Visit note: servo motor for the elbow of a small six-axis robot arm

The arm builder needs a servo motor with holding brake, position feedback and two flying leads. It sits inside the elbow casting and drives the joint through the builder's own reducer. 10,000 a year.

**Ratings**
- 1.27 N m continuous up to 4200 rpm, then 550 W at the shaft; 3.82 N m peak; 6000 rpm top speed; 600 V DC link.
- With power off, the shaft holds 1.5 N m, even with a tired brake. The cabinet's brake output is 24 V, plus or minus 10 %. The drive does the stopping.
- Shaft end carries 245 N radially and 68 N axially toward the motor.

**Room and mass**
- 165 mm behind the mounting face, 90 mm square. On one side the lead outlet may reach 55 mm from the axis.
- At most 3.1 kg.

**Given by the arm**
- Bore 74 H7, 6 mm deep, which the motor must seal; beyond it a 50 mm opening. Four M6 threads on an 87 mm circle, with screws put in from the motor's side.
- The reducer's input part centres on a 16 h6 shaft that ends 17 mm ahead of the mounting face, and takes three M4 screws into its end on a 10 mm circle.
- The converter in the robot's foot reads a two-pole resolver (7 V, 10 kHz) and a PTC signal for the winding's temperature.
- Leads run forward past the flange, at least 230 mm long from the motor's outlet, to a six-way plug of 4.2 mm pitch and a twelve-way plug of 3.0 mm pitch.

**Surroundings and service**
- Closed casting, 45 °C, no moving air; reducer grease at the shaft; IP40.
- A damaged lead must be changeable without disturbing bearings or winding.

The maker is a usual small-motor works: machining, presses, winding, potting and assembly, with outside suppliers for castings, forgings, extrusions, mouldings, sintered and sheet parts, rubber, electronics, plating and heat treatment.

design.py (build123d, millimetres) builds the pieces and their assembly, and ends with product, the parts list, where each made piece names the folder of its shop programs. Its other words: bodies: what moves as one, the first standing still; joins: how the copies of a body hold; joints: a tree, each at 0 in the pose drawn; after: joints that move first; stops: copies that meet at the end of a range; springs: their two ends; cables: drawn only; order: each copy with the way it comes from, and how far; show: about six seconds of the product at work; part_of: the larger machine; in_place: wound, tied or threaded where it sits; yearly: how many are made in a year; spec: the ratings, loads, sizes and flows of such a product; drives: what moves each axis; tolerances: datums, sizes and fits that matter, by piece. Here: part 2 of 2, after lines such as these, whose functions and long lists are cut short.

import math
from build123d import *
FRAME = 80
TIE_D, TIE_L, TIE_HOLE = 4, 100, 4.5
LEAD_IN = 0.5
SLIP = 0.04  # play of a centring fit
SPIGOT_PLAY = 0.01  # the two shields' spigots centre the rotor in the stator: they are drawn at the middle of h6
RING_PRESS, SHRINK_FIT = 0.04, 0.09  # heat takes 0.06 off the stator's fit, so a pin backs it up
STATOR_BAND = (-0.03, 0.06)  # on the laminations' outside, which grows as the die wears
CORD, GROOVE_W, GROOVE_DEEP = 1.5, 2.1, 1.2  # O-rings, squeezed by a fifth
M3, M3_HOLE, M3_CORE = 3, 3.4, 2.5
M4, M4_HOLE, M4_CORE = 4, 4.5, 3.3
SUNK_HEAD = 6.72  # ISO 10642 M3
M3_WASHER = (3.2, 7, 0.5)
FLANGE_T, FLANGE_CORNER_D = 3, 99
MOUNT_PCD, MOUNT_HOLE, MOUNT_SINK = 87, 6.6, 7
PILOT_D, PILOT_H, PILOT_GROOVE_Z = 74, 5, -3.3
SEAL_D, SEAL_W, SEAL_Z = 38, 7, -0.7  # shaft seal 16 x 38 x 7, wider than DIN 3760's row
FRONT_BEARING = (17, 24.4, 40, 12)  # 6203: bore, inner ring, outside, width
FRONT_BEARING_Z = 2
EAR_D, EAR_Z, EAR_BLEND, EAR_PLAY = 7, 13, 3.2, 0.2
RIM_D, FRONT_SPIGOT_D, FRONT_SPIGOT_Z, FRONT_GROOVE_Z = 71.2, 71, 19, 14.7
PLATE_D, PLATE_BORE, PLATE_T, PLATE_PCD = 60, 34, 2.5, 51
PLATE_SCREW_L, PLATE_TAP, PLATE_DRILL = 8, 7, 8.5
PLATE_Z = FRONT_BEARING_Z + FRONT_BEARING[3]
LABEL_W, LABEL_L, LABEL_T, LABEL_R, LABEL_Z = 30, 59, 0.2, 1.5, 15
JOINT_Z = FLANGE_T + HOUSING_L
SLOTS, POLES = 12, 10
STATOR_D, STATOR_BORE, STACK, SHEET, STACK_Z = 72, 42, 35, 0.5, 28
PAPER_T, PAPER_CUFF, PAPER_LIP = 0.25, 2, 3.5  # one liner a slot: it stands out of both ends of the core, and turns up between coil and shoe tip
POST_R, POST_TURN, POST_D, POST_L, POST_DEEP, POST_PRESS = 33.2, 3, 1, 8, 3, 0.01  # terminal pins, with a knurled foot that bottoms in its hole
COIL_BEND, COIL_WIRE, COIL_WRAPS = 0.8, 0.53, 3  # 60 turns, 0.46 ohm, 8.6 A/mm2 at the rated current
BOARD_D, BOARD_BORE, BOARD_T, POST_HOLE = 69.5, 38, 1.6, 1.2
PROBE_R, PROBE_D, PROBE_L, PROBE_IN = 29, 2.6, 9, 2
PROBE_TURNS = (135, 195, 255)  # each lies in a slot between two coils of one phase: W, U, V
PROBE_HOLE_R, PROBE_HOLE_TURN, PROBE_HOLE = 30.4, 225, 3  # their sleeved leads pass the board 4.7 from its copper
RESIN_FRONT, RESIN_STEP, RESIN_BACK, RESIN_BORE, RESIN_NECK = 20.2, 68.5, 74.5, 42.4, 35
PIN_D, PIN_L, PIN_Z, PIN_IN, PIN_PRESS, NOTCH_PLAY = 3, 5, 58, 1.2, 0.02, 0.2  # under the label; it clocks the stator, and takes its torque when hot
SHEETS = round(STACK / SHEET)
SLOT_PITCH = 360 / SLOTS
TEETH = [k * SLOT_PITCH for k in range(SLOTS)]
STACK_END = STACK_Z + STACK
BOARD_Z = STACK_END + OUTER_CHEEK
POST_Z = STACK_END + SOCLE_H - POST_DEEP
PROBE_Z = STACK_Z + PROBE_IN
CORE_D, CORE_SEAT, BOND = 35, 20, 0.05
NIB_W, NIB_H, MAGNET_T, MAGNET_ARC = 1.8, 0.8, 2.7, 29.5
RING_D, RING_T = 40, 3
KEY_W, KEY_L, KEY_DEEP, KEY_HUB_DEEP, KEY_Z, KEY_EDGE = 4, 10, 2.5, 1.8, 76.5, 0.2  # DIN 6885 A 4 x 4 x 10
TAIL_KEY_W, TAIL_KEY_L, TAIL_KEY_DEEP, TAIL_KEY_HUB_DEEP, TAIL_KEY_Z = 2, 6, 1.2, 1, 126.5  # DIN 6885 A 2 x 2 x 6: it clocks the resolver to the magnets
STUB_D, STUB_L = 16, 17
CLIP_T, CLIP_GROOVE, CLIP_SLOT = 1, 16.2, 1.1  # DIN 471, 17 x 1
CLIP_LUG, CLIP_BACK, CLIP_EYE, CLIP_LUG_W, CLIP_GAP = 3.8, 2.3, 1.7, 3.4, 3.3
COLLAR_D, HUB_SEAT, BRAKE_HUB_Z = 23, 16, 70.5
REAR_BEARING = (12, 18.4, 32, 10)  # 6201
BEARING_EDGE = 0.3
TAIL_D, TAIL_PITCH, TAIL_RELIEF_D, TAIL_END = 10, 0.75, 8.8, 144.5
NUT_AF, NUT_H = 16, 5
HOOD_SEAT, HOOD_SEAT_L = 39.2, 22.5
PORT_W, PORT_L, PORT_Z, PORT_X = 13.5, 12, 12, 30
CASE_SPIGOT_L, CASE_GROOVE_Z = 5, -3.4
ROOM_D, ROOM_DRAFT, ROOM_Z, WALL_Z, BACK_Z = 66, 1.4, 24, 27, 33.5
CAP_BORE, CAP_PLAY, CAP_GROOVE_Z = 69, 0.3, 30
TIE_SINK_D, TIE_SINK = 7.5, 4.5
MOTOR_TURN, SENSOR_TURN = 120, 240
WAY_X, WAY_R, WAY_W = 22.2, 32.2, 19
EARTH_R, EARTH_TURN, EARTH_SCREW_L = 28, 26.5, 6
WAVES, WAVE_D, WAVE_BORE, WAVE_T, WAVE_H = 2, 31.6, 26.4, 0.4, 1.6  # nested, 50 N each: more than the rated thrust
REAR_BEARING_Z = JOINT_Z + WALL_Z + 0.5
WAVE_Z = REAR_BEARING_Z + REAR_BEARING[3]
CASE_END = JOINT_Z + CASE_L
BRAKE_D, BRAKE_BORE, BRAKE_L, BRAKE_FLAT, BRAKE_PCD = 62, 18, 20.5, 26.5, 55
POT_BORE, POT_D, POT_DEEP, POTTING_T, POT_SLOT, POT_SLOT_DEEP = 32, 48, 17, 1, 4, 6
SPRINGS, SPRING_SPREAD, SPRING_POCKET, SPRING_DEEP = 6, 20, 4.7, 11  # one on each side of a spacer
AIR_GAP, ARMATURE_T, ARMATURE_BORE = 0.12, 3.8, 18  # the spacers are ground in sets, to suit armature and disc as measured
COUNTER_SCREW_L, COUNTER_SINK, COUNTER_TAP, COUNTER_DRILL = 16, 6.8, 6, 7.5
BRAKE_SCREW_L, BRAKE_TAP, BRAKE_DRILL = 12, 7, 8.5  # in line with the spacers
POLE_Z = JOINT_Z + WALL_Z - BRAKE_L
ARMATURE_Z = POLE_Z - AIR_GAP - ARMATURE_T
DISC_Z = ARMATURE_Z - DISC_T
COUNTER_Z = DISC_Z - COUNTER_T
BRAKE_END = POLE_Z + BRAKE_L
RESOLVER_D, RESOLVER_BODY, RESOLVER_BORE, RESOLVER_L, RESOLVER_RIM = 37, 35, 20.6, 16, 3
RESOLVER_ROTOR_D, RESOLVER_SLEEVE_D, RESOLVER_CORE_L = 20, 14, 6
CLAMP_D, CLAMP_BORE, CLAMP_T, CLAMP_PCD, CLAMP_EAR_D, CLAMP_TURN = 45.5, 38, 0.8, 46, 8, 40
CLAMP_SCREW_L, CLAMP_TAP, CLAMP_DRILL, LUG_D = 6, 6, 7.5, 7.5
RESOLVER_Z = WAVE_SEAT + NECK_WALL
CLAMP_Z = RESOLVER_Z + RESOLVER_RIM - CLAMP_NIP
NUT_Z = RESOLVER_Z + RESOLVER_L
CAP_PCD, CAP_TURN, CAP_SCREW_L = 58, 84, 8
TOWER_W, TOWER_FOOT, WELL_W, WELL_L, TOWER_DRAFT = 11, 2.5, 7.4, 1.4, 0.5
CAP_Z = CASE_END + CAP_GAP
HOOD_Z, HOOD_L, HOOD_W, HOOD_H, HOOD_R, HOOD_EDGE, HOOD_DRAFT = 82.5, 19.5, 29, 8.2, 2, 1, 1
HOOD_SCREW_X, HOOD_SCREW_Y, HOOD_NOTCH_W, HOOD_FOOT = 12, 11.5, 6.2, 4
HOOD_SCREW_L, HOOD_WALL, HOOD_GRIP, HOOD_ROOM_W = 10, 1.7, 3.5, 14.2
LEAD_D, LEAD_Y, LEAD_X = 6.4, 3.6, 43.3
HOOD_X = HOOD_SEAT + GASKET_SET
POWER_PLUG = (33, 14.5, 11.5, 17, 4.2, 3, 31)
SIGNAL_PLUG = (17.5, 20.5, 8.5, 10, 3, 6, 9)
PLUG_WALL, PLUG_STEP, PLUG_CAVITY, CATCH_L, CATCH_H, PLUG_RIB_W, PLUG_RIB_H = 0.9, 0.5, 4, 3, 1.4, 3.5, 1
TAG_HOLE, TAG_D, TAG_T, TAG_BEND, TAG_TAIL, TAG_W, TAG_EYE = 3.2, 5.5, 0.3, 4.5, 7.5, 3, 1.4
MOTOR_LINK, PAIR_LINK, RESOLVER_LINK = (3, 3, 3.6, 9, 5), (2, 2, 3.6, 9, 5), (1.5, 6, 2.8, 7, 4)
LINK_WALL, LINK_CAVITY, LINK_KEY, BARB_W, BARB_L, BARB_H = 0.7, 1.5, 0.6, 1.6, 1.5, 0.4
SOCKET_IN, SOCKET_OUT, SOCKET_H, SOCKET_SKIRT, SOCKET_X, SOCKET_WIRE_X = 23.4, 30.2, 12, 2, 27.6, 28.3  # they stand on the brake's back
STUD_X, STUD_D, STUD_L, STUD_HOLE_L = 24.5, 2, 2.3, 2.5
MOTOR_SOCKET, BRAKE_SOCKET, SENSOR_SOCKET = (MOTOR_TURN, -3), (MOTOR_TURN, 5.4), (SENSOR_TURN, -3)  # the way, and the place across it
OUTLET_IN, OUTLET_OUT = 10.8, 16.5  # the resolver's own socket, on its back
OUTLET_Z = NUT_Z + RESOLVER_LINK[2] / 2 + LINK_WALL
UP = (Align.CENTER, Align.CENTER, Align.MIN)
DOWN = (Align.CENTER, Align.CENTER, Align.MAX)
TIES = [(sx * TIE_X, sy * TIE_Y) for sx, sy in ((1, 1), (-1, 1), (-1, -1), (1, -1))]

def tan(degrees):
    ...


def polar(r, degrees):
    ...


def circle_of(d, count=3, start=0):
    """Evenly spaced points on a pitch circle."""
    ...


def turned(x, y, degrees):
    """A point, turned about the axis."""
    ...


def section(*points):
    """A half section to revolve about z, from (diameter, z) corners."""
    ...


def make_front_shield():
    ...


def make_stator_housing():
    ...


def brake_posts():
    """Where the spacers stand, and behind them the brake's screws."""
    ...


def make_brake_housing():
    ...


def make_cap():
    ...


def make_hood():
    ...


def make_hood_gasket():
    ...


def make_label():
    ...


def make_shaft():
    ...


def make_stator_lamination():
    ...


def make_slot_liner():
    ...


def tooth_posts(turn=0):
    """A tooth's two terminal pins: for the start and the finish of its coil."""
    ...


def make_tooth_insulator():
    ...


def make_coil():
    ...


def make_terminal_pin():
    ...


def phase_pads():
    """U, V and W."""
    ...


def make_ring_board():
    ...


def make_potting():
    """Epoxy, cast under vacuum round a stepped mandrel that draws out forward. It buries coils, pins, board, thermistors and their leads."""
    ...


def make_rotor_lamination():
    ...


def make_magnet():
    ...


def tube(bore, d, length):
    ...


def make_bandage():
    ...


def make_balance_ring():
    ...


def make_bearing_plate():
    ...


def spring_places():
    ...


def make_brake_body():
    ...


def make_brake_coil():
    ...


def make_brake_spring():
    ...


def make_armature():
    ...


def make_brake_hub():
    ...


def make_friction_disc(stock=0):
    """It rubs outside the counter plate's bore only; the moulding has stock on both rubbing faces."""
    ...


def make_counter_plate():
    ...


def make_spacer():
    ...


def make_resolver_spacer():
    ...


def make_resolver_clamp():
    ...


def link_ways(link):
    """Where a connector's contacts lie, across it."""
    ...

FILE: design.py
def link_nose(link):
    """What a plug fills in its socket, whose mouth is z = 0: one corner is keyed, and a barb latches it."""
    pitch, ways, thick, length, deep = link
    with BuildPart() as nose:
        with BuildSketch(Plane.XY.offset(-deep)) as outline:
            Rectangle(thick, pitch * ways)
            chamfer(outline.vertices().group_by(Axis.X)[0].sort_by(Axis.Y)[0], LINK_KEY)
        extrude(amount=length)
        with BuildSketch(Plane.XZ):
            Polygon((thick / 2, -BARB_L), (thick / 2, -2 * BARB_L), (thick / 2 + BARB_H, -BARB_L), align=None)
        extrude(amount=BARB_W / 2, both=True)
    return nose.part


def make_inner_plug(link):
    pitch, _, _, length, deep = link
    with BuildPart() as plug:
        add(link_nose(link))
        with Locations(*[(0, y, length - deep) for y in link_ways(link)]):
            Hole(0.4 * pitch, LINK_CAVITY)
    return plug.part


def make_inner_socket(link):
    """It is bonded to the brake's back; a stud locates it, and its skirt clocks it against the flat. The wires enter the skirt."""
    pitch, ways = link[:2]
    with BuildPart() as socket:
        for inner, z in ((SOCKET_IN, 0), (BRAKE_FLAT, -SOCKET_SKIRT)):
            with BuildSketch(Plane.XY.offset(z)):
                with Locations(((inner + SOCKET_OUT) / 2, 0)):
                    RectangleRounded(SOCKET_OUT - inner, pitch * ways + 2 * LINK_WALL, LEAD_IN)
            extrude(amount=SOCKET_H - z)
        with Locations((STUD_X, 0)):
            Cylinder(STUD_D / 2 - BOND, STUD_L, align=DOWN)
        with Locations((SOCKET_X, 0, SOCKET_H)):
            add(link_nose(link), mode=Mode.SUBTRACT)
        with Locations(*[(SOCKET_WIRE_X, y, -SOCKET_SKIRT) for y in link_ways(link)]):
            Hole(0.4 * pitch, LINK_CAVITY)
    return socket.part


def outlet_mouth():
    """The mouth of the resolver's socket, in the resolver's frame; it faces the harness's window."""
    return Plane((OUTLET_OUT, 0, OUTLET_Z - RESOLVER_Z), (0, 0, 1), (1, 0, 0)).location


def make_resolver_stator():
    d, c = RESOLVER_D - SLIP, BEARING_EDGE
    with BuildPart() as stator:
        revolve(section((RESOLVER_BORE, 0), (d - 2 * c, 0), (d, c), (d, RESOLVER_RIM), (RESOLVER_BODY, RESOLVER_RIM), (RESOLVER_BODY, RESOLVER_L), (RESOLVER_BORE, RESOLVER_L)), Axis.Z)
        with Locations((OUTLET_IN, 0, RESOLVER_L)):  # its socket lies inside its outline, so the clamp passes over it
            Box(OUTLET_OUT - OUTLET_IN, RESOLVER_LINK[0] * RESOLVER_LINK[1] + 2 * LINK_WALL, 2 * (OUTLET_Z - NUT_Z), align=(Align.MIN, Align.CENTER, Align.MIN))
        add(link_nose(RESOLVER_LINK).moved(outlet_mouth()), mode=Mode.SUBTRACT)
    return stator.part


def make_resolver_rotor():
    c, back = BEARING_EDGE, RESOLVER_L - RESOLVER_CORE_L
    with BuildPart() as rotor:  # the transformer core in front, the resolver core behind
        revolve(section((TAIL_D, c), (TAIL_D + 2 * c, 0), (RESOLVER_ROTOR_D, 0), (RESOLVER_ROTOR_D, RESOLVER_CORE_L), (RESOLVER_SLEEVE_D, RESOLVER_CORE_L), (RESOLVER_SLEEVE_D, back),
                        (RESOLVER_ROTOR_D, back), (RESOLVER_ROTOR_D, RESOLVER_L), (TAIL_D, RESOLVER_L)), Axis.Z)
        Box(TAIL_D / 2 + TAIL_KEY_HUB_DEEP, TAIL_KEY_W, RESOLVER_L, align=(Align.MIN, Align.CENTER, Align.MIN), mode=Mode.SUBTRACT)
    return rotor.part


def make_inner_ring(bearing):
    return tube(bearing[0], bearing[1], bearing[3])


def make_outer_ring(bearing):
    with BuildPart() as ring:  # with its balls and seals
        add(tube(bearing[1] + 2 * BOND, bearing[2], bearing[3]))
        chamfer(ring.edges().filter_by(GeomType.CIRCLE).group_by(SortBy.RADIUS)[-1], BEARING_EDGE)
    return ring.part


def make_shaft_seal():
    room, w = SEAL_D - STUB_D, SEAL_W
    case = [(0.95, 0), (1, 0.1), (1, 0.9), (0.95, 1), (0.76, 1), (0.72, 0.95), (0.72, 0.45)]
    lip = [(0.4, 0.45), (0.4, 0.85), (0.36, 0.95), (0.15, 0.95), (0, 0.72), (0.13, 0.28), (0.14, 0)]
    with BuildPart() as seal:  # the air side lies on z = 0
        revolve(section(*[(STUB_D + a * room, b * w) for a, b in case + lip]), Axis.Z)
    return seal.part


def make_o_ring(bore):
    with BuildPart() as ring:
        Torus((bore + CORD) / 2, CORD / 2)
    return ring.part


def make_circlip():
    inner, across = CLIP_GROOVE / 2, (CLIP_GAP + CLIP_LUG_W) / 2
    down = math.sqrt((inner + CLIP_LUG - CLIP_EYE) ** 2 - across**2)
    with BuildPart() as ring:
        with BuildSketch():
            with Locations((0, 0.2 * CLIP_BACK)):
                Circle(inner + 0.8 * CLIP_BACK)
            with Locations((-across, -0.6 * inner), (across, -0.6 * inner)):
                Rectangle(CLIP_LUG_W, inner + CLIP_LUG, align=(Align.CENTER, Align.MAX))
            Circle(inner + CLIP_LUG, mode=Mode.INTERSECT)
            Circle(inner, mode=Mode.SUBTRACT)
            Rectangle(CLIP_GAP, inner + 2 * CLIP_LUG, align=(Align.CENTER, Align.MAX), mode=Mode.SUBTRACT)
            with Locations((-across, -down), (across, -down)):
                Circle(CLIP_EYE / 2, mode=Mode.SUBTRACT)
        extrude(amount=CLIP_T)
    return ring.part


def make_wave_washer():
    wave = (WAVE_H - WAVE_T) / 2
    rims = [Edge.make_spline([(*polar(d / 2, a), wave + wave * math.cos(math.radians(3 * a))) for a in range(0, 360, 10)], periodic=True) for d in (WAVE_BORE, WAVE_D)]
    with BuildPart() as washer:
        extrude(Face.make_surface_from_curves(*rims), amount=WAVE_T, dir=(0, 0, 1))
    return washer.part


def make_key(length, width):
    with BuildPart() as key:
        with BuildSketch():
            SlotOverall(length, width)
        extrude(amount=width)
        chamfer(key.faces().sort_by(Axis.Z)[0].edges() + key.faces().sort_by(Axis.Z)[-1].edges(), KEY_EDGE)
    return key.part


def make_screw(kind, d, length):
    """ISO 4762 cap screw, ISO 7045 pan head or ISO 10642 countersunk screw."""
    head_d, head_h, socket = {("cap", 3): (5.5, 3, 2.5), ("cap", 4): (7, 4, 3), ("pan", 3): (5.6, 2.4, 2.8), ("sunk", 3): (SUNK_HEAD, 1.86, 2)}[kind, d]
    head = {"cap": [(d, 0), (head_d, 0), (head_d, 0.9 * head_h), (0.9 * head_d, head_h), (0, head_h)],
            "pan": [(d, 0), (head_d, 0), (head_d, 0.45 * head_h), (0.85 * head_d, 0.8 * head_h), (0.57 * head_d, head_h), (0, head_h)],
            "sunk": [(d, -head_h), (head_d, 0), (0, 0)]}[kind]
    with BuildPart() as screw:
        revolve(section((0, -length), (0.77 * d, -length), (d, 0.12 * d - length), *head), Axis.Z)
        with BuildSketch(Plane.XY.offset(head[-1][1])):
            if kind == "pan":
                Rectangle(socket, socket / 4)
                Rectangle(socket / 4, socket)
            else:
                RegularPolygon(socket / 2, 6, major_radius=False)
        extrude(amount=-0.55 * head_h, mode=Mode.SUBTRACT)
    return screw.part


def make_pin():
    with BuildPart() as pin:
        Cylinder(PIN_D / 2, PIN_L, align=UP)
        chamfer(pin.edges().filter_by(GeomType.CIRCLE), PIN_D / 10)
    return pin.part


def make_washer():
    return tube(*M3_WASHER)


def make_nut():
    corner = NUT_AF * (1 / math.cos(math.radians(30)) - 1) / 2
    with BuildPart() as nut:
        with BuildSketch():
            RegularPolygon(NUT_AF / 2, 6, major_radius=False)
        extrude(amount=NUT_H)
        revolve(section((TAIL_D, 0), (NUT_AF, 0), (NUT_AF + 4 * corner, 1.6 * corner), (NUT_AF + 4 * corner, NUT_H - 1.6 * corner), (NUT_AF, NUT_H), (TAIL_D, NUT_H)), Axis.Z, mode=Mode.INTERSECT)
    return nut.part


def make_earth_tag():
    with BuildPart() as tag:
        with BuildSketch():
            Circle(TAG_D / 2)
            Rectangle(TAG_BEND + TAG_T / 2, TAG_W, align=(Align.MIN, Align.CENTER))
            Circle(TAG_HOLE / 2, mode=Mode.SUBTRACT)
        extrude(amount=TAG_T)
        with BuildSketch(Plane.YZ.offset(TAG_BEND - TAG_T / 2)):
            Rectangle(TAG_W, TAG_TAIL - TAG_W / 2, align=(Align.CENTER, Align.MIN))
            with Locations((0, TAG_TAIL - TAG_W / 2)):
                Circle(TAG_W / 2)
                Circle(TAG_EYE / 2, mode=Mode.SUBTRACT)
        extrude(amount=TAG_T)
    return tag.part


def make_thermistor():
    with BuildPart() as probe:
        Cylinder(PROBE_D / 2, PROBE_L, align=UP)
        fillet(probe.edges().sort_by(Axis.Z)[-1], PROBE_D / 3)
    return probe.part


def make_plug(plug):
    """A two-row crimp housing along x: wires enter at x = 0, the pins stand in the shroud."""
    length, width, height, shroud, pitch, ways, rib = plug
    with BuildPart() as housing:
        with BuildSketch(Plane.YZ):
            RectangleRounded(width - 2 * PLUG_STEP, height - 2 * PLUG_STEP, PLUG_STEP)
        extrude(amount=length)
        with BuildSketch(Plane.YZ.offset(length)):
            RectangleRounded(width, height, PLUG_STEP)
        extrude(amount=-shroud)
        with BuildSketch(Plane.YZ):  # a rib along each narrow side
            RectangleRounded(width + 2 * PLUG_RIB_H, PLUG_RIB_W, PLUG_STEP)
        extrude(amount=rib)
        with BuildSketch(Plane.YZ.offset(length)):
            Rectangle(width - 2 * PLUG_WALL, height - 2 * PLUG_WALL)
        extrude(amount=PLUG_WALL - shroud, mode=Mode.SUBTRACT)
        with BuildSketch(Plane.YZ):
            with GridLocations(pitch, pitch, ways, 2):
                Rectangle(0.8 * pitch, 0.8 * pitch)
        extrude(amount=PLUG_CAVITY, mode=Mode.SUBTRACT)
        with BuildSketch(Plane.YZ.offset(length - shroud)):
            with GridLocations(pitch, pitch, ways, 2):
                Rectangle(pitch / 4, pitch / 4)
        extrude(amount=shroud - pitch)
        with BuildSketch(Plane.XZ):  # the ramp that the socket's latch catches behind
            Polygon((length - 2 * CATCH_L, height / 2), (length - CATCH_L, height / 2), (length - 2 * CATCH_L, height / 2 + CATCH_H), align=None)
        extrude(amount=CATCH_L / 2, both=True)
    return housing.part


# Places

MOTOR = Plane((0, 0, FRAME / 2), (-1, 0, 0), (0, 1, 0)).location


def at(z, x=0, y=0, turn=0, flip=False):
    """A place in the motor's frame."""
    return MOTOR * Pos(x, y, z) * Rot(0, 0, turn) * Rot(180 * flip, 0, 0)


def on_side(x, y, z):
    """A place on the hood's side: its z points out, its x back."""
    return MOTOR * Plane((x, y, z), (0, 0, 1), (1, 0, 0)).location


def on_brake(socket, x=0, z=0):
    """A place on one of the sockets on the brake's back."""
    turn, y = socket
    return at(BRAKE_END + z, *turned(x, y, turn), turn)


def lying(plug, x, y, heading, roll):
    width, height = plug[1] - 2 * PLUG_STEP, plug[2] - 2 * PLUG_STEP
    high = (width * abs(math.sin(math.radians(roll))) + height * math.cos(math.radians(roll))) / 2 + PLUG_STEP
    return Pos(x, y, high) * Rot(0, 0, heading) * Rot(roll, 0, 0)


POWER_PLUG_AT = lying(POWER_PLUG, 128, -52, 40, 0)
SIGNAL_PLUG_AT = lying(SIGNAL_PLUG, 101, -49, 18, -25)
PILOT_RING, FRONT_RING, CASE_RING, CAP_RING = PILOT_D - 2 * CORD, FRONT_SPIGOT_D - 2 * CORD, STATOR_D - 2 * CORD, CAP_BORE - 2 * CORD
BACK = JOINT_Z + BACK_Z
TAG_TURN = EARTH_TURN + 90

if __name__ == "__main__":
    stator_sheet, rotor_sheet, insulator, coil, magnet = make_stator_lamination(), make_rotor_lamination(), make_tooth_insulator(), make_coil(), make_magnet()
    balance_ring, spring, spacer, wave_washer, washer = make_balance_ring(), make_brake_spring(), make_spacer(), make_wave_washer(), make_washer()
    tie_screw, brake_screw, counter_screw = make_screw("cap", TIE_D, TIE_L), make_screw("cap", M4, BRAKE_SCREW_L), make_screw("sunk", M3, COUNTER_SCREW_L)
    plate_screw, cap_screw = make_screw("cap", M3, PLATE_SCREW_L), make_screw("cap", M3, CAP_SCREW_L)
    clamp_screw, hood_screw = make_screw("cap", M3, CLAMP_SCREW_L), make_screw("pan", M3, HOOD_SCREW_L)
    liner, terminal_pin, thermistor = make_slot_liner(), make_terminal_pin(), make_thermistor()
    assembly = Compound(children=[
        at(0) * make_front_shield(),  # Front shield-1
        at(FLANGE_T) * make_stator_housing(),  # Stator housing-1
        at(JOINT_Z) * make_brake_housing(),  # Brake housing-1
        at(CAP_Z) * make_cap(),  # Cap-1
        on_side(HOOD_SEAT, 0, HOOD_Z) * make_hood_gasket(),  # Hood gasket-1
        on_side(HOOD_X, 0, HOOD_Z) * make_hood(),  # Hood-1
        Pos(0, LABEL_Z + LABEL_L / 2, FRAME) * make_label(),  # Label-1
        at(0) * make_shaft(),  # Shaft-1
        *[at(STACK_Z + k * SHEET) * rotor_sheet for k in range(SHEETS)],  # Rotor lamination
        *[at(z) * balance_ring for z in (STACK_Z - RING_T, STACK_END)],  # Balance ring
        *[at(STACK_Z, turn=k * 360 / POLES - MAGNET_ARC / 2) * magnet for k in range(POLES)],  # Magnet
        at(STACK_Z) * make_bandage(),  # Bandage-1
        *[at(STACK_Z + k * SHEET) * stator_sheet for k in range(SHEETS)],  # Stator lamination
        *[at(STACK_Z, turn=a) * liner for a in TEETH],  # Slot liner
        *[at(z, turn=a, flip=z == STACK_Z) * insulator for z in (STACK_Z, STACK_END) for a in TEETH],  # Tooth insulator
        *[at(POST_Z, x, y) * terminal_pin for a in TEETH for x, y in tooth_posts(a)],  # Terminal pin
        *[at(STACK_Z + STACK / 2, turn=a) * coil for a in TEETH],  # Coil
        at(PIN_Z, 0, STATOR_D / 2 - PIN_IN) * Rot(-90, 0, 0) * make_pin(),  # Stator pin-1
        at(BOARD_Z) * make_ring_board(),  # Ring board-1
        *[at(PROBE_Z, *polar(PROBE_R, a)) * thermistor for a in PROBE_TURNS],  # Thermistor
        at(0) * make_potting(),  # Potting-1
        at(SEAL_Z, flip=True) * make_shaft_seal(),  # Shaft seal-1
        at(FRONT_BEARING_Z) * make_inner_ring(FRONT_BEARING),  # Front bearing inner ring-1
        at(FRONT_BEARING_Z) * make_outer_ring(FRONT_BEARING),  # Front bearing outer ring-1
        at(FRONT_BEARING_Z - CLIP_T) * make_circlip(),  # Circlip-1
        at(PLATE_Z) * make_bearing_plate(),  # Bearing plate-1
        *[at(PLATE_Z + PLATE_T, x, y) * plate_screw for x, y in circle_of(PLATE_PCD)],  # Plate screw
        at(REAR_BEARING_Z) * make_inner_ring(REAR_BEARING),  # Rear bearing inner ring-1
        at(REAR_BEARING_Z) * make_outer_ring(REAR_BEARING),  # Rear bearing outer ring-1
        *[at(WAVE_Z + k * WAVE_T) * wave_washer for k in range(WAVES)],  # Wave washer
        on_side(HUB_SEAT / 2 - KEY_DEEP, 0, KEY_Z) * make_key(KEY_L, KEY_W),  # Key-1
        at(BRAKE_HUB_Z) * make_brake_hub(),  # Brake hub-1
        at(POLE_Z) * make_brake_body(),  # Brake body-1
        at(POLE_Z + POTTING_T) * make_brake_coil(),  # Brake coil-1
        *[at(POLE_Z - AIR_GAP, x, y) * spring for x, y in spring_places()],  # Brake spring
        at(ARMATURE_Z) * make_armature(),  # Armature-1
        at(DISC_Z) * make_friction_disc(),  # Friction disc-1
        *[at(DISC_Z, x, y) * spacer for x, y in brake_posts()],  # Spacer
        at(COUNTER_Z) * make_counter_plate(),  # Counter plate-1
        *[at(COUNTER_Z + (COUNTER_SINK - SUNK_HEAD) / 2, x, y, flip=True) * counter_screw for x, y in brake_posts()],  # Counter screw
        *[at(BACK, x, y) * brake_screw for x, y in brake_posts()],  # Brake screw
        *[at(CASE_END - TIE_SINK, x, y) * tie_screw for x, y in TIES],  # Tie screw
        at(PILOT_GROOVE_Z + GROOVE_W / 2) * make_o_ring(PILOT_RING),  # Pilot O-ring-1
        at(FRONT_GROOVE_Z + GROOVE_W / 2) * make_o_ring(FRONT_RING),  # Front O-ring-1
        at(JOINT_Z + CASE_GROOVE_Z + GROOVE_W / 2) * make_o_ring(CASE_RING),  # Housing O-ring-1
        at(JOINT_Z + CAP_GROOVE_Z + GROOVE_W / 2) * make_o_ring(CAP_RING),  # Cap O-ring-1
        at(WAVE_Z) * make_resolver_spacer(),  # Resolver spacer-1
        on_side(TAIL_D / 2 - TAIL_KEY_DEEP, 0, TAIL_KEY_Z) * make_key(TAIL_KEY_L, TAIL_KEY_W),  # Resolver key-1
        at(RESOLVER_Z) * make_resolver_rotor(),  # Resolver rotor-1
        at(NUT_Z) * make_nut(),  # Resolver nut-1
        at(RESOLVER_Z) * make_resolver_stator(),  # Resolver stator-1
        at(CLAMP_Z) * make_resolver_clamp(),  # Resolver clamp-1
        *[at(CLAMP_Z + CLAMP_T, x, y) * clamp_screw for x, y in circle_of(CLAMP_PCD, 3, CLAMP_TURN)],  # Clamp screw

        at(BACK, *polar(EARTH_R, EARTH_TURN), turn=TAG_TURN) * make_earth_tag(),  # Earth tag-1
        at(BACK + TAG_T, *polar(EARTH_R, EARTH_TURN)) * washer,  # Earth washer-1
        at(BACK + TAG_T + M3_WASHER[2], *polar(EARTH_R, EARTH_TURN)) * make_screw("pan", M3, EARTH_SCREW_L),  # Earth screw-1
        *[at(BACK + TOWER_FOOT, x, y) * washer for x, y in circle_of(CAP_PCD, 3, CAP_TURN)],  # Sealing washer
        *[at(BACK + TOWER_FOOT + M3_WASHER[2], x, y) * cap_screw for x, y in circle_of(CAP_PCD, 3, CAP_TURN)],  # Cap screw
        *[on_side(HOOD_X + HOOD_FOOT, y, HOOD_Z + HOOD_SCREW_X) * hood_screw for y in (HOOD_SCREW_Y, -HOOD_SCREW_Y)],  # Hood screw
        on_brake(MOTOR_SOCKET) * make_inner_socket(MOTOR_LINK),  # Motor socket-1
        on_brake(BRAKE_SOCKET) * make_inner_socket(PAIR_LINK),  # Brake socket-1
        on_brake(SENSOR_SOCKET) * make_inner_socket(PAIR_LINK),  # Thermistor socket-1
        on_brake(MOTOR_SOCKET, SOCKET_X, SOCKET_H) * make_inner_plug(MOTOR_LINK),  # Motor plug-1
        on_brake(BRAKE_SOCKET, SOCKET_X, SOCKET_H) * make_inner_plug(PAIR_LINK),  # Brake plug-1
        on_brake(SENSOR_SOCKET, SOCKET_X, SOCKET_H) * make_inner_plug(PAIR_LINK),  # Thermistor plug-1
        at(RESOLVER_Z) * outlet_mouth() * make_inner_plug(RESOLVER_LINK),  # Resolver plug-1
        POWER_PLUG_AT * make_plug(POWER_PLUG),  # Power plug-1
        SIGNAL_PLUG_AT * make_plug(SIGNAL_PLUG),  # Signal plug-1
    ])


def names(piece, count, first=1):
    return [f"{piece}-{k}" for k in range(first, first + count)]


def made(folder, material, finish, **more):
    return {"folder": folder, "material": material, "finish": finish, **more}


def unit(name, material, finish, grams, **more):
    return {"bought": name, "material": material, "finish": finish, "grams": grams, **more}


def world(x, y, z, way=False):
    """A point, or a direction, of the motor's frame."""
    return [-x, z, y + (0 if way else FRAME / 2)]


def cable(d, colour, *points):
    """Points are (place, direction); where the direction is left out, it follows the neighbours."""
    places = [Vector(*(p[0] if len(p) == 2 else p)) for p in points]
    legs = [(b - a).normalized() for a, b in zip(places, places[1:])]
    ways = [Vector(*p[1]) if len(p) == 2 else before + after for p, before, after in zip(points, legs[:1] + legs, legs + legs[-1:])]
    return {"d": d, "finish": colour, "through": [["frame", list(p), list(w.normalized())] for p, w in zip(places, ways)]}


def inside(*points):
    """Cable points, each with its direction, in the motor's frame."""
    return [(world(*p), world(*w, way=True)) for p, w in points]


def laid(d, colour, *corners):
    """A wire in the motor's frame, straight from corner to corner, and bent at each with a radius of three diameters."""
    places = [Vector(*p) for p in corners]
    legs = [(b - a).normalized() for a, b in zip(places, places[1:])]
    points = [(places[0], legs[0])]
    for corner, before, after in zip(places[1:], legs, legs[1:]):
        back = 3 * d * tan(before.get_angle(after) / 2)
        points += [(corner - before * back, before), (corner + after * back, after)] if back > d / 2 else [(corner, before + after)]
    return cable(d, colour, *inside(*points, (places[-1], legs[-1])))


def to_window(side, k, count, top):
    """The k-th core leaves its jacket under the hood, steps in through the port, and runs back along the brake's flat and through the window."""
    dx, dy = polar(LAY_R, 360 * (k + 0.5) / count)
    y, step = side * (LEAD_Y + dy), JOINT_Z + PORT_Z + 1 + dx
    return [(LEAD_X + dx, y, JACKET_END), (LEAD_X + dx, y, step), (CHANNEL_X + dx, y, step), (CHANNEL_X + dx, y, top)]


def to_plug(side, socket, link, way, z):
    """A core runs round the resolver at z, inside the cap's towers, and turns down into its plug."""
    turn, y = socket
    contact = turned(SOCKET_X, y + link_ways(link)[way], turn)
    return [*[(*polar(ROUND_R, side * a), z) for a in ROUND_TURNS[side]], (*contact, z), (*contact, BRAKE_END + SOCKET_H + link[3] - link[4] - LINK_CAVITY)]


def to_socket(socket, link, way, z):
    """A tail runs back from z along the brake's flat into its socket."""
    turn, y = socket
    contact = turned(SOCKET_WIRE_X, y + link_ways(link)[way], turn)
    return [(*contact, z), (*contact, BRAKE_END - SOCKET_SKIRT + LINK_CAVITY)]


def over_coils(r, start, end):
    """A thermistor's lead comes forward out of one slot, crosses the end turns, and goes back into another."""
    count = round(abs(end - start) / SLOT_PITCH * 2)
    return [(*polar(r, start + (end - start) * k / count), RESIN_FRONT + SENSOR_WIRE) for k in range(count + 1)]


def fan(start, way, across, up, plug, place, column, row, *between):
    """A core from the end of a sleeve to its crimp contact in a plug."""
    first = Vector(start) + Vector(0, 0, 1).cross(Vector(way)).normalized() * across + Vector(0, 0, up)
    contact = place * Pos(PLUG_CAVITY, (column - (plug[5] - 1) / 2) * plug[4], (row - 0.5) * plug[4])
    mouth = (contact * Pos(-PLUG_CAVITY - 1, 0, 0)).position
    return [(tuple(first), way), *between, *[(tuple(p), tuple(contact.position - mouth)) for p in (mouth, contact.position)]]


CORE_WIRE, BRAKE_WIRE, SIGNAL_WIRE, SENSOR_WIRE = 1.5, 1.1, 1.1, 0.9  # 0.5, 0.25, 0.25 and 0.14 mm2, in ETFE for 600 V
LAY_R = 1.45  # the cores lie on this circle, in a jacket 1 thick
LEAD_APART, LEAD_TURN = 0.5, 1  # the thermistors' leads lie this far off the middle of a slot, along it and across it
THIN_SLEEVE, THICK_SLEEVE, CORE_SLEEVE, BRAKE_SLEEVE = 7.4, 8.8, 6, 3.6
FORWARD = (0, 0, -1)
POWER, SIGNAL = 1, -1  # the upper and the lower lead
CHANNEL_X, ROUND_R, ROUND_Z, ROUND_STEP = 28.8, 20.6, 130.5, 1.7
ROUND_TURNS = {POWER: (38, 60, 84), SIGNAL: (30, 54, 78, 100)}
JACKET_END = HOOD_Z + HOOD_GRIP + 1
BOARD_TOP = BOARD_Z + BOARD_T
EARTH_EYE = tuple(Vector(*polar(EARTH_R, EARTH_TURN), BACK) + Vector(*polar(TAG_BEND - TAG_T / 2, TAG_TURN), TAG_TAIL - TAG_W / 2))

POWER_RUN = [(-44.5, 68, 43.3), (-50, 51, 42), (-58.5, 32, 40), (-64.5, 13, 36), (-66, -4, 31), (-62.5, -23, 26), (-52.5, -43, 20), (-36.5, -62, 14), (-18, -76, 9)]
POWER_SLEEVE = [POWER_RUN[-1], (1, -82.5, 6), (20, -87, 4.6), (45, -86, 4.6), (71, -77.5, 5.5)]
SIGNAL_RUN = [(-44.5, 65, 35), (-49.5, 42, 31), (-49, 21, 27), (-43.8, -1, 22), (-32.5, -22, 17), (-16, -39, 11), (2, -52.5, 6.5), (24, -61.5, 4)]
SIGNAL_SLEEVE = [SIGNAL_RUN[-1], (46, -66, 4), (66, -67, 4)]
CORE_FORK, BRAKE_FORK = [(71, -78.5, 4.5), (85.5, -74, 5.5)], [(70, -75, 7), (85, -69.5, 8)]
POWER_WAY, SIGNAL_WAY = (3, 1, 0.3), (4, 0.6, 0.8)

# Supply, from the robot's cabinet, where the drive, the stop button and its contactors are:
#   600 V DC link -> servo drive, with its fuse and current limit -> power plug, U V W: 1.9 A rated, 5.8 A peak, on 0.5 mm2 -> motor plug and socket -> ring board -> 12 coils in star
#   24 V brake output, with its varistor -> power plug: 0.32 A on 0.25 mm2 -> brake plug and socket -> brake coil; an emergency stop cuts it and the drive
#   protective earth -> power plug -> tag on the bare back wall of the brake housing -> tie screws and bare seats -> housing and front shield
#   7 V 10 kHz from the resolver converter -> signal plug: 50 mA -> resolver plug -> excitation pair; sine and cosine pairs back to it
#   three thermistors in series, one a phase -> thermistor socket and plug -> signal plug -> the converter's temperature input; the lead's screen ends in the plug
# Both leads are made up and tested beforehand, and plugged in last: their flat inner plugs pass port and window, and the cap gives room to their slack.
cables = [
    cable(LEAD_D, "black rubber", *inside(((LEAD_X, LEAD_Y, JACKET_END), FORWARD), ((LEAD_X, LEAD_Y, HOOD_Z - 1), FORWARD)), *POWER_RUN),
    cable(THIN_SLEEVE, "black plastic", *POWER_SLEEVE[:3]),
    cable(THICK_SLEEVE, "black plastic", *POWER_SLEEVE[2:]),
    cable(CORE_SLEEVE, "black plastic", *CORE_FORK),
    cable(BRAKE_SLEEVE, "black plastic", *BRAKE_FORK),
    cable(LEAD_D, "black rubber", *inside(((LEAD_X, -LEAD_Y, JACKET_END), FORWARD), ((LEAD_X, -LEAD_Y, HOOD_Z - 1), FORWARD)), *SIGNAL_RUN),
    cable(THIN_SLEEVE, "black plastic", *SIGNAL_SLEEVE),
]
for colour, k, contact, pad, spread, way in zip(("#8a4a32", "#6c4a96", "#1c4a8c"), (2, 0, 3), (1, 0, 2), phase_pads(),  # U, V, W
                                                ((-1.2, -1), (-1, 1), (1, 1.2)), ((0, 0, (108, -66, 5.5)), (0, 1, (107, -69, 9.5)), (2, 1, (118, -62, 8)))):
    z = ROUND_Z + contact * ROUND_STEP
    cables.append(laid(CORE_WIRE, f"{colour} plastic", (*pad, BOARD_TOP), (*pad, COUNTER_Z), *to_socket(MOTOR_SOCKET, MOTOR_LINK, contact, POLE_Z)))
    cables.append(laid(CORE_WIRE, f"{colour} plastic", *to_window(POWER, k, 6, z), *to_plug(POWER, MOTOR_SOCKET, MOTOR_LINK, contact, z)))
    cables.append(cable(CORE_WIRE, f"{colour} plastic", *fan(CORE_FORK[-1], POWER_WAY, *spread, POWER_PLUG, POWER_PLUG_AT, *way)))
cables += [  # earth
    laid(CORE_WIRE, "#3f8a5c plastic", *to_window(POWER, 1, 6, EARTH_EYE[2]), EARTH_EYE),
    cable(CORE_WIRE, "#3f8a5c plastic", *fan(CORE_FORK[-1], POWER_WAY, 1, -1.2, POWER_PLUG, POWER_PLUG_AT, 1, 0, (107, -63.5, 5))),
]
for contact, (y, way) in enumerate(zip(link_ways(PAIR_LINK), ((1, 1, (107, -66, 9.5)), (2, 0, (107, -63, 7))))):  # brake
    z, across = ROUND_Z + (3 + contact) * ROUND_STEP, BRAKE_SOCKET[1] + y
    coil_end = (*turned(math.sqrt((POT_D / 2 - BOND) ** 2 - across**2), across, MOTOR_TURN), POLE_Z + POT_SLOT_DEEP / 2)
    cables.append(laid(BRAKE_WIRE, "black plastic", coil_end, *to_socket(BRAKE_SOCKET, PAIR_LINK, contact, coil_end[2])))
    cables.append(laid(BRAKE_WIRE, "black plastic", *to_window(POWER, 4 + contact, 6, z), *to_plug(POWER, BRAKE_SOCKET, PAIR_LINK, contact, z)))
    cables.append(cable(BRAKE_WIRE, "black plastic", *fan(BRAKE_FORK[-1], POWER_WAY, y, 0, POWER_PLUG, POWER_PLUG_AT, *way)))
for k, y, (colour, column, row) in zip((0, 3, 4, 7, 5, 6), link_ways(RESOLVER_LINK),  # excitation, sine, cosine
                                       (("#d8432a", 0, 1), ("#e0662a", 1, 1), ("#1f5c94", 0, 0), ("#d8b040", 1, 0), ("#7a4a8c", 2, 1), ("#d8d8d8", 2, 0))):
    run = to_window(SIGNAL, k, 8, CLAMP_Z)
    contact = (OUTLET_OUT + RESOLVER_LINK[3] - RESOLVER_LINK[4] - LINK_CAVITY, y, OUTLET_Z)
    cables.append(laid(SIGNAL_WIRE, f"{colour} plastic", *run, (WAY_X + 2, y, OUTLET_Z), contact))
    cables.append(cable(SIGNAL_WIRE, f"{colour} plastic", *fan(SIGNAL_SLEEVE[-1], SIGNAL_WAY, 1.2 * column - 1.8, 1.3 * row - 0.2, SIGNAL_PLUG, SIGNAL_PLUG_AT, column, row)))
for start, end in zip(PROBE_TURNS, PROBE_TURNS[1:]):  # thermistors: from one to the next, in the resin
    r, first, last = PROBE_R + LEAD_APART, start + LEAD_TURN, end - LEAD_TURN
    cables.append(laid(SENSOR_WIRE, "#808080 plastic", (*polar(r, first), PROBE_Z), *over_coils(r, first, last), (*polar(r, last), PROBE_Z)))
for row, (start, side) in enumerate(((PROBE_TURNS[0], -1), (PROBE_TURNS[-1], 1))):  # and from both ends of the chain, back through a slot and the board
    r, z = PROBE_R - LEAD_APART, ROUND_Z + row * ROUND_STEP
    slot, hole = PROBE_HOLE_TURN + side * LEAD_TURN, polar(PROBE_HOLE_R + side * LEAD_APART, PROBE_HOLE_TURN)
    cables.append(laid(SENSOR_WIRE, "#808080 plastic", (*polar(r, start), PROBE_Z), *over_coils(r, start, slot), (*polar(r, slot), PIN_Z), (*hole, STACK_END), (*hole, COUNTER_Z),
                       *to_socket(SENSOR_SOCKET, PAIR_LINK, row, POLE_Z)))
    cables.append(laid(SIGNAL_WIRE, "#808080 plastic", *to_window(SIGNAL, 2 - row, 8, z), *to_plug(SIGNAL, SENSOR_SOCKET, PAIR_LINK, 1 - row, z)))
    cables.append(cable(SIGNAL_WIRE, "#808080 plastic", *fan(SIGNAL_SLEEVE[-1], SIGNAL_WAY, 1.8, 1.3 * row - 0.2, SIGNAL_PLUG, SIGNAL_PLUG_AT, 3, row)))
cables.append(cable(SIGNAL_WIRE, "black plastic", *fan(SIGNAL_SLEEVE[-1], (1, 0.3, 0.8), 0.6, 2.4, SIGNAL_PLUG, SIGNAL_PLUG_AT, 4, 1, (80, -57.5, 12))))  # screen

ROTOR_SHEETS, STATOR_SHEETS = names("Rotor lamination", SHEETS), names("Stator lamination", SHEETS)
MAGNETS, COILS, INSULATORS = names("Magnet", POLES), names("Coil", SLOTS), names("Tooth insulator", 2 * SLOTS)
LINERS, POSTS, PROBES = names("Slot liner", SLOTS), names("Terminal pin", 2 * SLOTS), names("Thermistor", len(PROBE_TURNS))
SOCKETS, INNER_PLUGS = ([f"{circuit} {half}-1" for circuit in ("Motor", "Brake", "Thermistor")] for half in ("socket", "plug"))
FRONT, BEHIND, ABOVE, SIDE = [0, -1, 0], [0, 1, 0], [0, 0, 1], [-1, 0, 0]
LOCKED = (("Plate screw", 3, "Front shield-1"), ("Tie screw", 4, "Front shield-1"), ("Counter screw", 3, "Brake body-1"), ("Brake screw", 3, "Brake body-1"),
          ("Clamp screw", 3, "Brake housing-1"), ("Cap screw", 3, "Brake housing-1"), ("Hood screw", 2, "Brake housing-1"))
AXIS = {"at": [0, 0, FRAME / 2], "axis": BEHIND}
BLACK_PAINT, BLACK_PLASTIC = "#37373a paint", "#37373a plastic"


def put(copies, way, travel):
    return {"put": [copies] if isinstance(copies, str) else copies, "from": way, "travel": travel}


def pack(name, sheets):
    """The sheets are stacked as they leave the die, and are handled as one from then on."""
    return {"group": name, "steps": [{"put": sheets[:1]}, *[put(sheet, BEHIND, 10) for sheet in sheets[1:]]]}


product = {
    "name": "Robot axis-3 servo motor with brake and resolver",
    "yearly": 10000,
    "part_of": "six-axis robot arm",
    "pieces": {
        "Front shield": made("front_shield", "aluminium A380", "aluminium"),
        "Stator housing": made("stator_housing", "aluminium 6063-T6", BLACK_PAINT),
        "Brake housing": made("brake_housing", "aluminium A380", BLACK_PAINT),
        "Cap": made("cap", "PBT-GF30 V0", BLACK_PLASTIC),
        "Hood": made("hood", "PBT-GF30 V0", BLACK_PLASTIC),
        "Hood gasket": made("hood_gasket", "rubber NBR", "black rubber"),
        "Label": made("label", "PET", "#d8d8d6 plastic"),
        "Shaft": made("shaft", "steel C45", "bright steel"),
        "Rotor lamination": made("rotor_lamination", "electrical steel M400-50A", "steel"),
        "Balance ring": made("balance_ring", "brass C260", "brass"),
        "Stator lamination": made("stator_lamination", "electrical steel M400-50A", "steel"),
        "Tooth insulator": made("tooth_insulator", "PBT-GF30 V0", "white plastic"),
        "Ring board": made("ring_board", "FR4", "green"),
        "Bearing plate": made("bearing_plate", "structural steel S355", "zinc steel"),
        "Brake hub": made("brake_hub", "sintered steel", "steel"),
        "Brake body": made("brake_body", "free-cutting steel 11SMnPb30", "zinc steel"),
        "Brake spring": made("brake_spring", "spring steel", "bright steel"),
        "Armature": made("armature", "mild steel S235", "nickel"),
        "Friction disc": made("friction_disc", "bakelite", "black plastic"),  # a holding-brake lining of phenolic resin and aramid fibre, with a static friction of 0.4 or more
        "Spacer": made("spacer", "free-cutting steel 11SMnPb30", "nickel"),
        "Counter plate": made("counter_plate", "mild steel S235", "nickel"),
        "Resolver clamp": made("resolver_clamp", "stainless spring steel 301", "bright steel", flexible=True),  # drawn flat; it lifts between the screws
        "Resolver spacer": made("resolver_spacer", "free-cutting steel 11SMnPb30", "blackened steel"),
        "Magnet": unit("NdFeB arc magnet N42SH, R17.5 x 2.7 x 35, nickel plated", "neodymium alloy", "nickel", 6.9),
        "Bandage": unit("glass banding tape 0.3 mm, resin impregnated", "glass fibre", "#d9cfa6 plastic", 2.5),
        "Coil": unit(f"enamelled copper wire {COIL_WIRE} mm, grade 2, class F, 60 turns", "copper", "copper", 11.7),  # all twelve are wound alike; the ring board sets their senses
        "Slot liner": unit(f"aramid slot insulation paper {PAPER_T} mm, class H, creased", "aramid paper", "#e6dcb4 plastic", 0.35),
        "Terminal pin": unit(f"wire-wrap terminal pin {POST_D} x {POST_L} with knurled foot, tinned bronze", "phosphor bronze", "tin", 0.055),
        "Potting": unit("filled epoxy potting resin, class F, 20 kV/mm", "epoxy resin", "#30302e plastic", 55),
        "Thermistor": unit(f"PTC thermistor DIN 44082 130 C, {PROBE_D} x {PROBE_L}, bead and leads double sleeved for reinforced insulation, 4 kV", "ceramic in PTFE", "blue plastic", 0.15),
        "Brake coil": unit(f"potted brake coil 24 V 7.6 W, {POT_D} x {POT_BORE} x {POT_DEEP - POTTING_T}", "copper", "copper", 82),
        "Shaft seal": unit("rotary shaft seal 16 x 38 x 7, type A, FKM", "rubber FKM", "#4a2c28 rubber", 12),
        "Front bearing inner ring": {"bought": "BEARING 6203"},
        "Front bearing outer ring": {"bought": "BEARING 6203"},
        "Rear bearing inner ring": {"bought": "BEARING 6201"},
        "Rear bearing outer ring": {"bought": "BEARING 6201"},
        "Circlip": unit("shaft circlip DIN 471 17 x 1, groove 16.2 x 1.1", "spring steel", "blackened spring steel", 0.83),
        "Wave washer": unit("wave spring washer for bearing 6201, 31.6 x 26.4 x 0.4, 50 N", "spring steel", "bright steel", 0.74, flexible=True),
        "Key": unit("parallel key DIN6885 A 4 x 4 x 10, steel C45", "steel C45", "bright steel", 1.15),
        "Resolver key": unit("parallel key DIN6885 A 2 x 2 x 6, steel C45", "steel C45", "bright steel", 0.17),
        "Resolver rotor": unit("brushless resolver size 15, 2 poles, 7 V 10 kHz, with keyway and 6-way socket", "steel and copper", "steel", 24),
        "Resolver stator": unit("brushless resolver size 15, 2 poles, 7 V 10 kHz, with keyway and 6-way socket", "steel and copper", "steel", 66),
        "Resolver nut": {"bought": f"ISO4035 M{TAIL_D}x{TAIL_PITCH}"},
        "Earth tag": unit("solder tag M3, tail bent up 90 deg", "brass, tinned", "tin", 0.1),
        "Earth washer": {"bought": "DIN137 M3"},
        "Sealing washer": {"bought": "NYLON M3"},
        "Stator pin": {"bought": f"ISO2338 {PIN_D}x{PIN_L}"},
        "Pilot O-ring": {"bought": f"ORING {PILOT_RING:g}x{CORD}"},  # it seals in the arm's bore
        "Front O-ring": {"bought": f"ORING {FRONT_RING:g}x{CORD}"},
        "Housing O-ring": {"bought": f"ORING {CASE_RING:g}x{CORD}"},
        "Cap O-ring": {"bought": f"ORING {CAP_RING:g}x{CORD}"},  # fitted with silicone grease, so the cap pulls off with 50 N
        "Tie screw": {"bought": f"ISO4762 M4x{TIE_L}"},
        "Plate screw": {"bought": f"ISO4762 M3x{PLATE_SCREW_L}"},
        "Counter screw": {"bought": f"ISO10642 M3x{COUNTER_SCREW_L}"},
        "Brake screw": {"bought": f"ISO4762 M4x{BRAKE_SCREW_L}"},
        "Clamp screw": {"bought": f"ISO4762 M3x{CLAMP_SCREW_L}"},
        "Earth screw": {"bought": f"ISO7045 M3x{EARTH_SCREW_L}"},
        "Cap screw": {"bought": f"ISO4762 M3x{CAP_SCREW_L}"},
        "Hood screw": {"bought": f"ISO7045 M3x{HOOD_SCREW_L}"},
        "Motor socket": unit("3-way keyed latching socket, 3.0 pitch, 600 V 7 A, stud mount", "PA66, brass pins", "white plastic", 1.2),
        "Motor plug": unit("3-way keyed latching crimp plug, 3.0 pitch, 600 V 7 A", "PA66, bronze contacts", "white plastic", 0.5),
        "Brake socket": unit("2-way latching socket, key A, 2.0 pitch, 125 V 3 A, stud mount", "PA66, brass pins", "white plastic", 0.6),
        "Brake plug": unit("2-way latching crimp plug, key A, 2.0 pitch, 125 V 3 A", "PA66, bronze contacts", "white plastic", 0.2),
        "Thermistor socket": unit("2-way latching socket, key B, 2.0 pitch, 125 V 3 A, stud mount", "PA66, brass pins", "black plastic", 0.6),
        "Thermistor plug": unit("2-way latching crimp plug, key B, 2.0 pitch, 125 V 3 A", "PA66, bronze contacts", "black plastic", 0.2),
        "Resolver plug": unit("6-way keyed latching crimp plug, 1.5 pitch, 50 V 1 A", "PA66, bronze contacts", "black plastic", 0.3),
        "Power plug": unit("6-way keyed crimp plug, 4.2 pitch, 600 V 9 A", "PA66, brass pins", "white plastic", 4.5),
        "Signal plug": unit("12-way keyed crimp plug, 3.0 pitch, 250 V 5 A", "PA66, brass pins", "black plastic", 2.5),
    },
    "bodies": {
        "frame": ["Front shield-1"],
        "rotor": ["Shaft-1", *ROTOR_SHEETS, *MAGNETS, *names("Balance ring", 2), "Bandage-1", "Front bearing inner ring-1", "Rear bearing inner ring-1", "Circlip-1",
                  "Key-1", "Brake hub-1", "Friction disc-1", "Resolver spacer-1", "Resolver key-1", "Resolver rotor-1", "Resolver nut-1"],  # the disc also floats along the hub's teeth
        "armature": ["Armature-1"],
    },
    "joins": [
        *[[a, b, "glue"] for sheets in (ROTOR_SHEETS, STATOR_SHEETS) for a, b in zip(sheets, sheets[1:])],  # bonding varnish: each pack is stacked in its die, and baked
        *[[sheet, "Shaft-1", "glue"] for sheet in ROTOR_SHEETS],
        *[[sheet, "Stator housing-1", "press"] for sheet in STATOR_SHEETS],  # the housing is shrunk on
        *[[m, ring, "glue"] for m in MAGNETS for ring in names("Balance ring", 2)],  # they are bonded along the whole core, not only at the rings
        *[["Bandage-1", m, "glue"] for m in MAGNETS],
        *[[post, INSULATORS[SLOTS + k // 2], "press"] for k, post in enumerate(POSTS)],
        *[[post, other, "solder"] for k, post in enumerate(POSTS) for other in (COILS[k // 2], "Ring board-1")],
        *[[copy, "Potting-1", "glue"] for copy in (*COILS, *INSULATORS, *LINERS, *PROBES, "Ring board-1", "Stator housing-1")],
        *[[copy, "Shaft-1", "press"] for copy in (*names("Balance ring", 2), "Front bearing inner ring-1", "Rear bearing inner ring-1")],
        ["Brake hub-1", "Shaft-1", "glue"],  # retaining compound; the key takes the torque
        ["Stator pin-1", "Stator housing-1", "press"],
        ["Resolver nut-1", "Shaft-1", "glue"],  # removable thread locker, here and on the screws below
        *[[screw, into, "glue"] for piece, count, into in LOCKED for screw in names(piece, count)],
        *[[socket, "Brake body-1", "glue"] for socket in SOCKETS],  # heat-resistant epoxy, on sole, stud and skirt
        *[[plug, socket, "snap"] for plug, socket in zip([*INNER_PLUGS, "Resolver plug-1"], [*SOCKETS, "Resolver stator-1"])],
        ["Brake coil-1", "Brake body-1", "glue"],
        ["Shaft seal-1", "Front shield-1", "press"],
        ["Label-1", "Stator housing-1", "glue"],
    ],
    "joints": [
        {"name": "brake", "type": "slide", "on": "frame", "moves": "armature", **AXIS, "range": [0, AIR_GAP]},
        {"name": "shaft", "type": "hinge", "on": "frame", "moves": "rotor", **AXIS, "after": {"brake": AIR_GAP}},
    ],
    "stops": [{"joint": "brake", "at": 0, "between": ["Armature-1", "Friction disc-1"]}, {"joint": "brake", "at": AIR_GAP, "between": ["Armature-1", "Brake body-1"]}],
    "springs": [{"copy": f"Brake spring-{k}", "from": ["armature", world(x, y, POLE_Z - AIR_GAP)], "to": ["frame", world(x, y, POLE_Z + SPRING_DEEP)]}
                for k, (x, y) in enumerate(spring_places(), 1)],
    "drives": [{"joint": "shaft", "by": ["Coil-1", "Magnet-1"], "rated": 1.27, "peak": 3.82, "speed": 36000, "brake": True}],  # 6000 rpm; all coils and magnets take part
    "tolerances": {
        "Stator lamination": {"features": [{"at": [(STATOR_D + SHRINK_FIT) / 2, 0, SHEET / 2], "size": list(STATOR_BAND)}]},
        "Stator housing": {"features": [{"at": [d / 2, 0, z - FLANGE_T], "size": "H6"} for d, z in ((FRONT_SPIGOT_D, FRONT_SPIGOT_Z), (STATOR_D, STACK_END))]},
        "Front shield": {"features": [*[{"at": [(FRONT_SPIGOT_D - SPIGOT_PLAY) / 2, 0, z], "size": "js6"} for z in (EAR_Z + 2 * LEAD_IN, FRONT_SPIGOT_Z - 2 * LEAD_IN)],
                                      *[{"at": [PILOT_D / 2, 0, z], "size": "h7"} for z in (PILOT_GROOVE_Z - LEAD_IN, -LEAD_IN)]]},
        "Brake housing": {"features": [{"at": [(STATOR_D - SPIGOT_PLAY) / 2, 0, 2 * LEAD_IN - CASE_SPIGOT_L], "size": "js6"}]},
    },
    "cables": cables,
    "order": [
        {"group": "rotor", "steps": [
            {"put": ["Shaft-1"]},
            put("Balance ring-1", BEHIND, 125),
            pack("rotor pack", ROTOR_SHEETS),
            put("@rotor pack", BEHIND, 125),
            *[put(m, world(*polar(1, k * 360 / POLES), 0, way=True), 15) for k, m in enumerate(MAGNETS)],
            put("Balance ring-2", BEHIND, 90),
            {"put": ["Bandage-1"], "in_place": "wound"},
            put(["Key-1", "Resolver key-1"], SIDE, 15),
            put("Brake hub-1", BEHIND, 80),
            put("Bearing plate-1", FRONT, 40),
            put(["Front bearing inner ring-1", "Front bearing outer ring-1"], FRONT, 40),
            {"put": ["Circlip-1"], "in_place": "opened"},
        ]},
        {"put": ["@rotor"]},  # the motor is built up on its shaft, which the nest carries
        {"group": "front shield", "steps": [{"put": ["Front shield-1"]}, {"put": ["Front O-ring-1"], "in_place": "opened"}]},  # O-rings are stretched over their spigots
        put("@front shield", FRONT, 45),
        put(names("Plate screw", 3), BEHIND, 20),  # from here on the work stands on the shaft's drive end
        {"group": "housed stator", "steps": [
            {"put": ["Stator housing-1"]},
            put("Stator pin-1", ABOVE, 10),
            {"group": "stator", "steps": [
                pack("stator pack", STATOR_SHEETS),
                {"put": ["@stator pack"]},
                put(LINERS, BEHIND, 45),
                put(INSULATORS[:SLOTS], FRONT, 10),
                put(INSULATORS[SLOTS:], BEHIND, 10),
                put(POSTS, BEHIND, 10),
                {"put": COILS, "in_place": "wound"},
                put(PROBES, FRONT, 20),
                put("Ring board-1", BEHIND, 10),  # the tails of phases and thermistors come with their sockets on
            ]},
            put("@stator", BEHIND, 65),
            {"put": ["Potting-1"], "in_place": "poured"},
        ]},
        put("@housed stator", BEHIND, 150),
        {"group": "brake", "steps": [
            {"put": ["Brake body-1"]},
            put("Brake coil-1", FRONT, 20),
            put(names("Brake spring", SPRINGS), FRONT, 20),
            put("Armature-1", FRONT, 10),
            put(names("Spacer", 3), FRONT, 15),
            put("Friction disc-1", FRONT, 10),  # centred on a mandrel
            put("Counter plate-1", FRONT, 10),
            put(names("Counter screw", 3), FRONT, 20),  # then gap, torque and release are tested on the bench
        ]},
        put("@brake", BEHIND, 75),  # it slides on with no force, and is turned until the teeth mesh
        put(SOCKETS, BEHIND, 10),
        put(["Rear bearing inner ring-1", "Rear bearing outer ring-1"], BEHIND, 40),  # pressed by its inner ring; the force runs down the shaft into the nest, and through no balls
        put("Resolver spacer-1", BEHIND, 30),
        *[put(washer, BEHIND, 30) for washer in names("Wave washer", WAVES)],
        {"group": "rear shield", "steps": [{"put": ["Brake housing-1"]}, {"put": ["Housing O-ring-1", "Cap O-ring-1"], "in_place": "opened"}]},
        put("@rear shield", BEHIND, 75),  # it carries no wire, and slides over sockets, bearing and brake
        put(names("Tie screw", 4), BEHIND, 110),
        put(names("Brake screw", 3), BEHIND, 35),
        put("Shaft seal-1", FRONT, 20),
        {"put": ["Pilot O-ring-1"], "in_place": "opened"},
        put("Resolver rotor-1", BEHIND, 30),
        put("Resolver nut-1", BEHIND, 15),
        put("Hood gasket-1", SIDE, 10),
        put("Earth tag-1", BEHIND, 35),
        put("Earth washer-1", BEHIND, 35),
        put("Earth screw-1", BEHIND, 35),
        put("Resolver stator-1", BEHIND, 30),
        put("Resolver clamp-1", BEHIND, 25),
        put(INNER_PLUGS, BEHIND, 10),
        put("Resolver plug-1", SIDE, 10),
        put(names("Clamp screw", 3), BEHIND, 25),  # after the resolver is turned to zero
        put("Cap-1", BEHIND, 40),
        put(names("Sealing washer", 3), BEHIND, 45),
        put(names("Cap screw", 3), BEHIND, 45),
        put("Hood-1", SIDE, 15),
        put(names("Hood screw", 2), SIDE, 20),
        put("Label-1", ABOVE, 10),
        put(["Power plug-1", "Signal plug-1"], ABOVE, 20),  # the cores' crimped contacts are pushed into them
    ],
    "show": [
        {"move": {"brake": AIR_GAP}, "seconds": 0.4},
        {"move": {"shaft": 1080}, "seconds": 2.6},
        {"move": {"shaft": 0}, "seconds": 2.6},
        {"move": {"brake": 0}, "seconds": 0.4},
    ],
    "spec": {
        "grams": 2800, "volts": 600, "watts": 550, "ip": 40, "mates": [["Front shield-1", f"PCD {MOUNT_PCD}"]],  # volts of the drive's DC link; watts at the shaft, from 4200 rpm
        "loads": [{"on": "Shaft-1", "newtons": 245, "way": [0, 0, -1], "at": world(0, 0, -STUB_L)}, {"on": "Shaft-1", "newtons": 68, "way": BEHIND, "at": world(0, 0, -STUB_L)},
                  {"joint": "shaft", "newton_metres": 3.82}],
    },
}
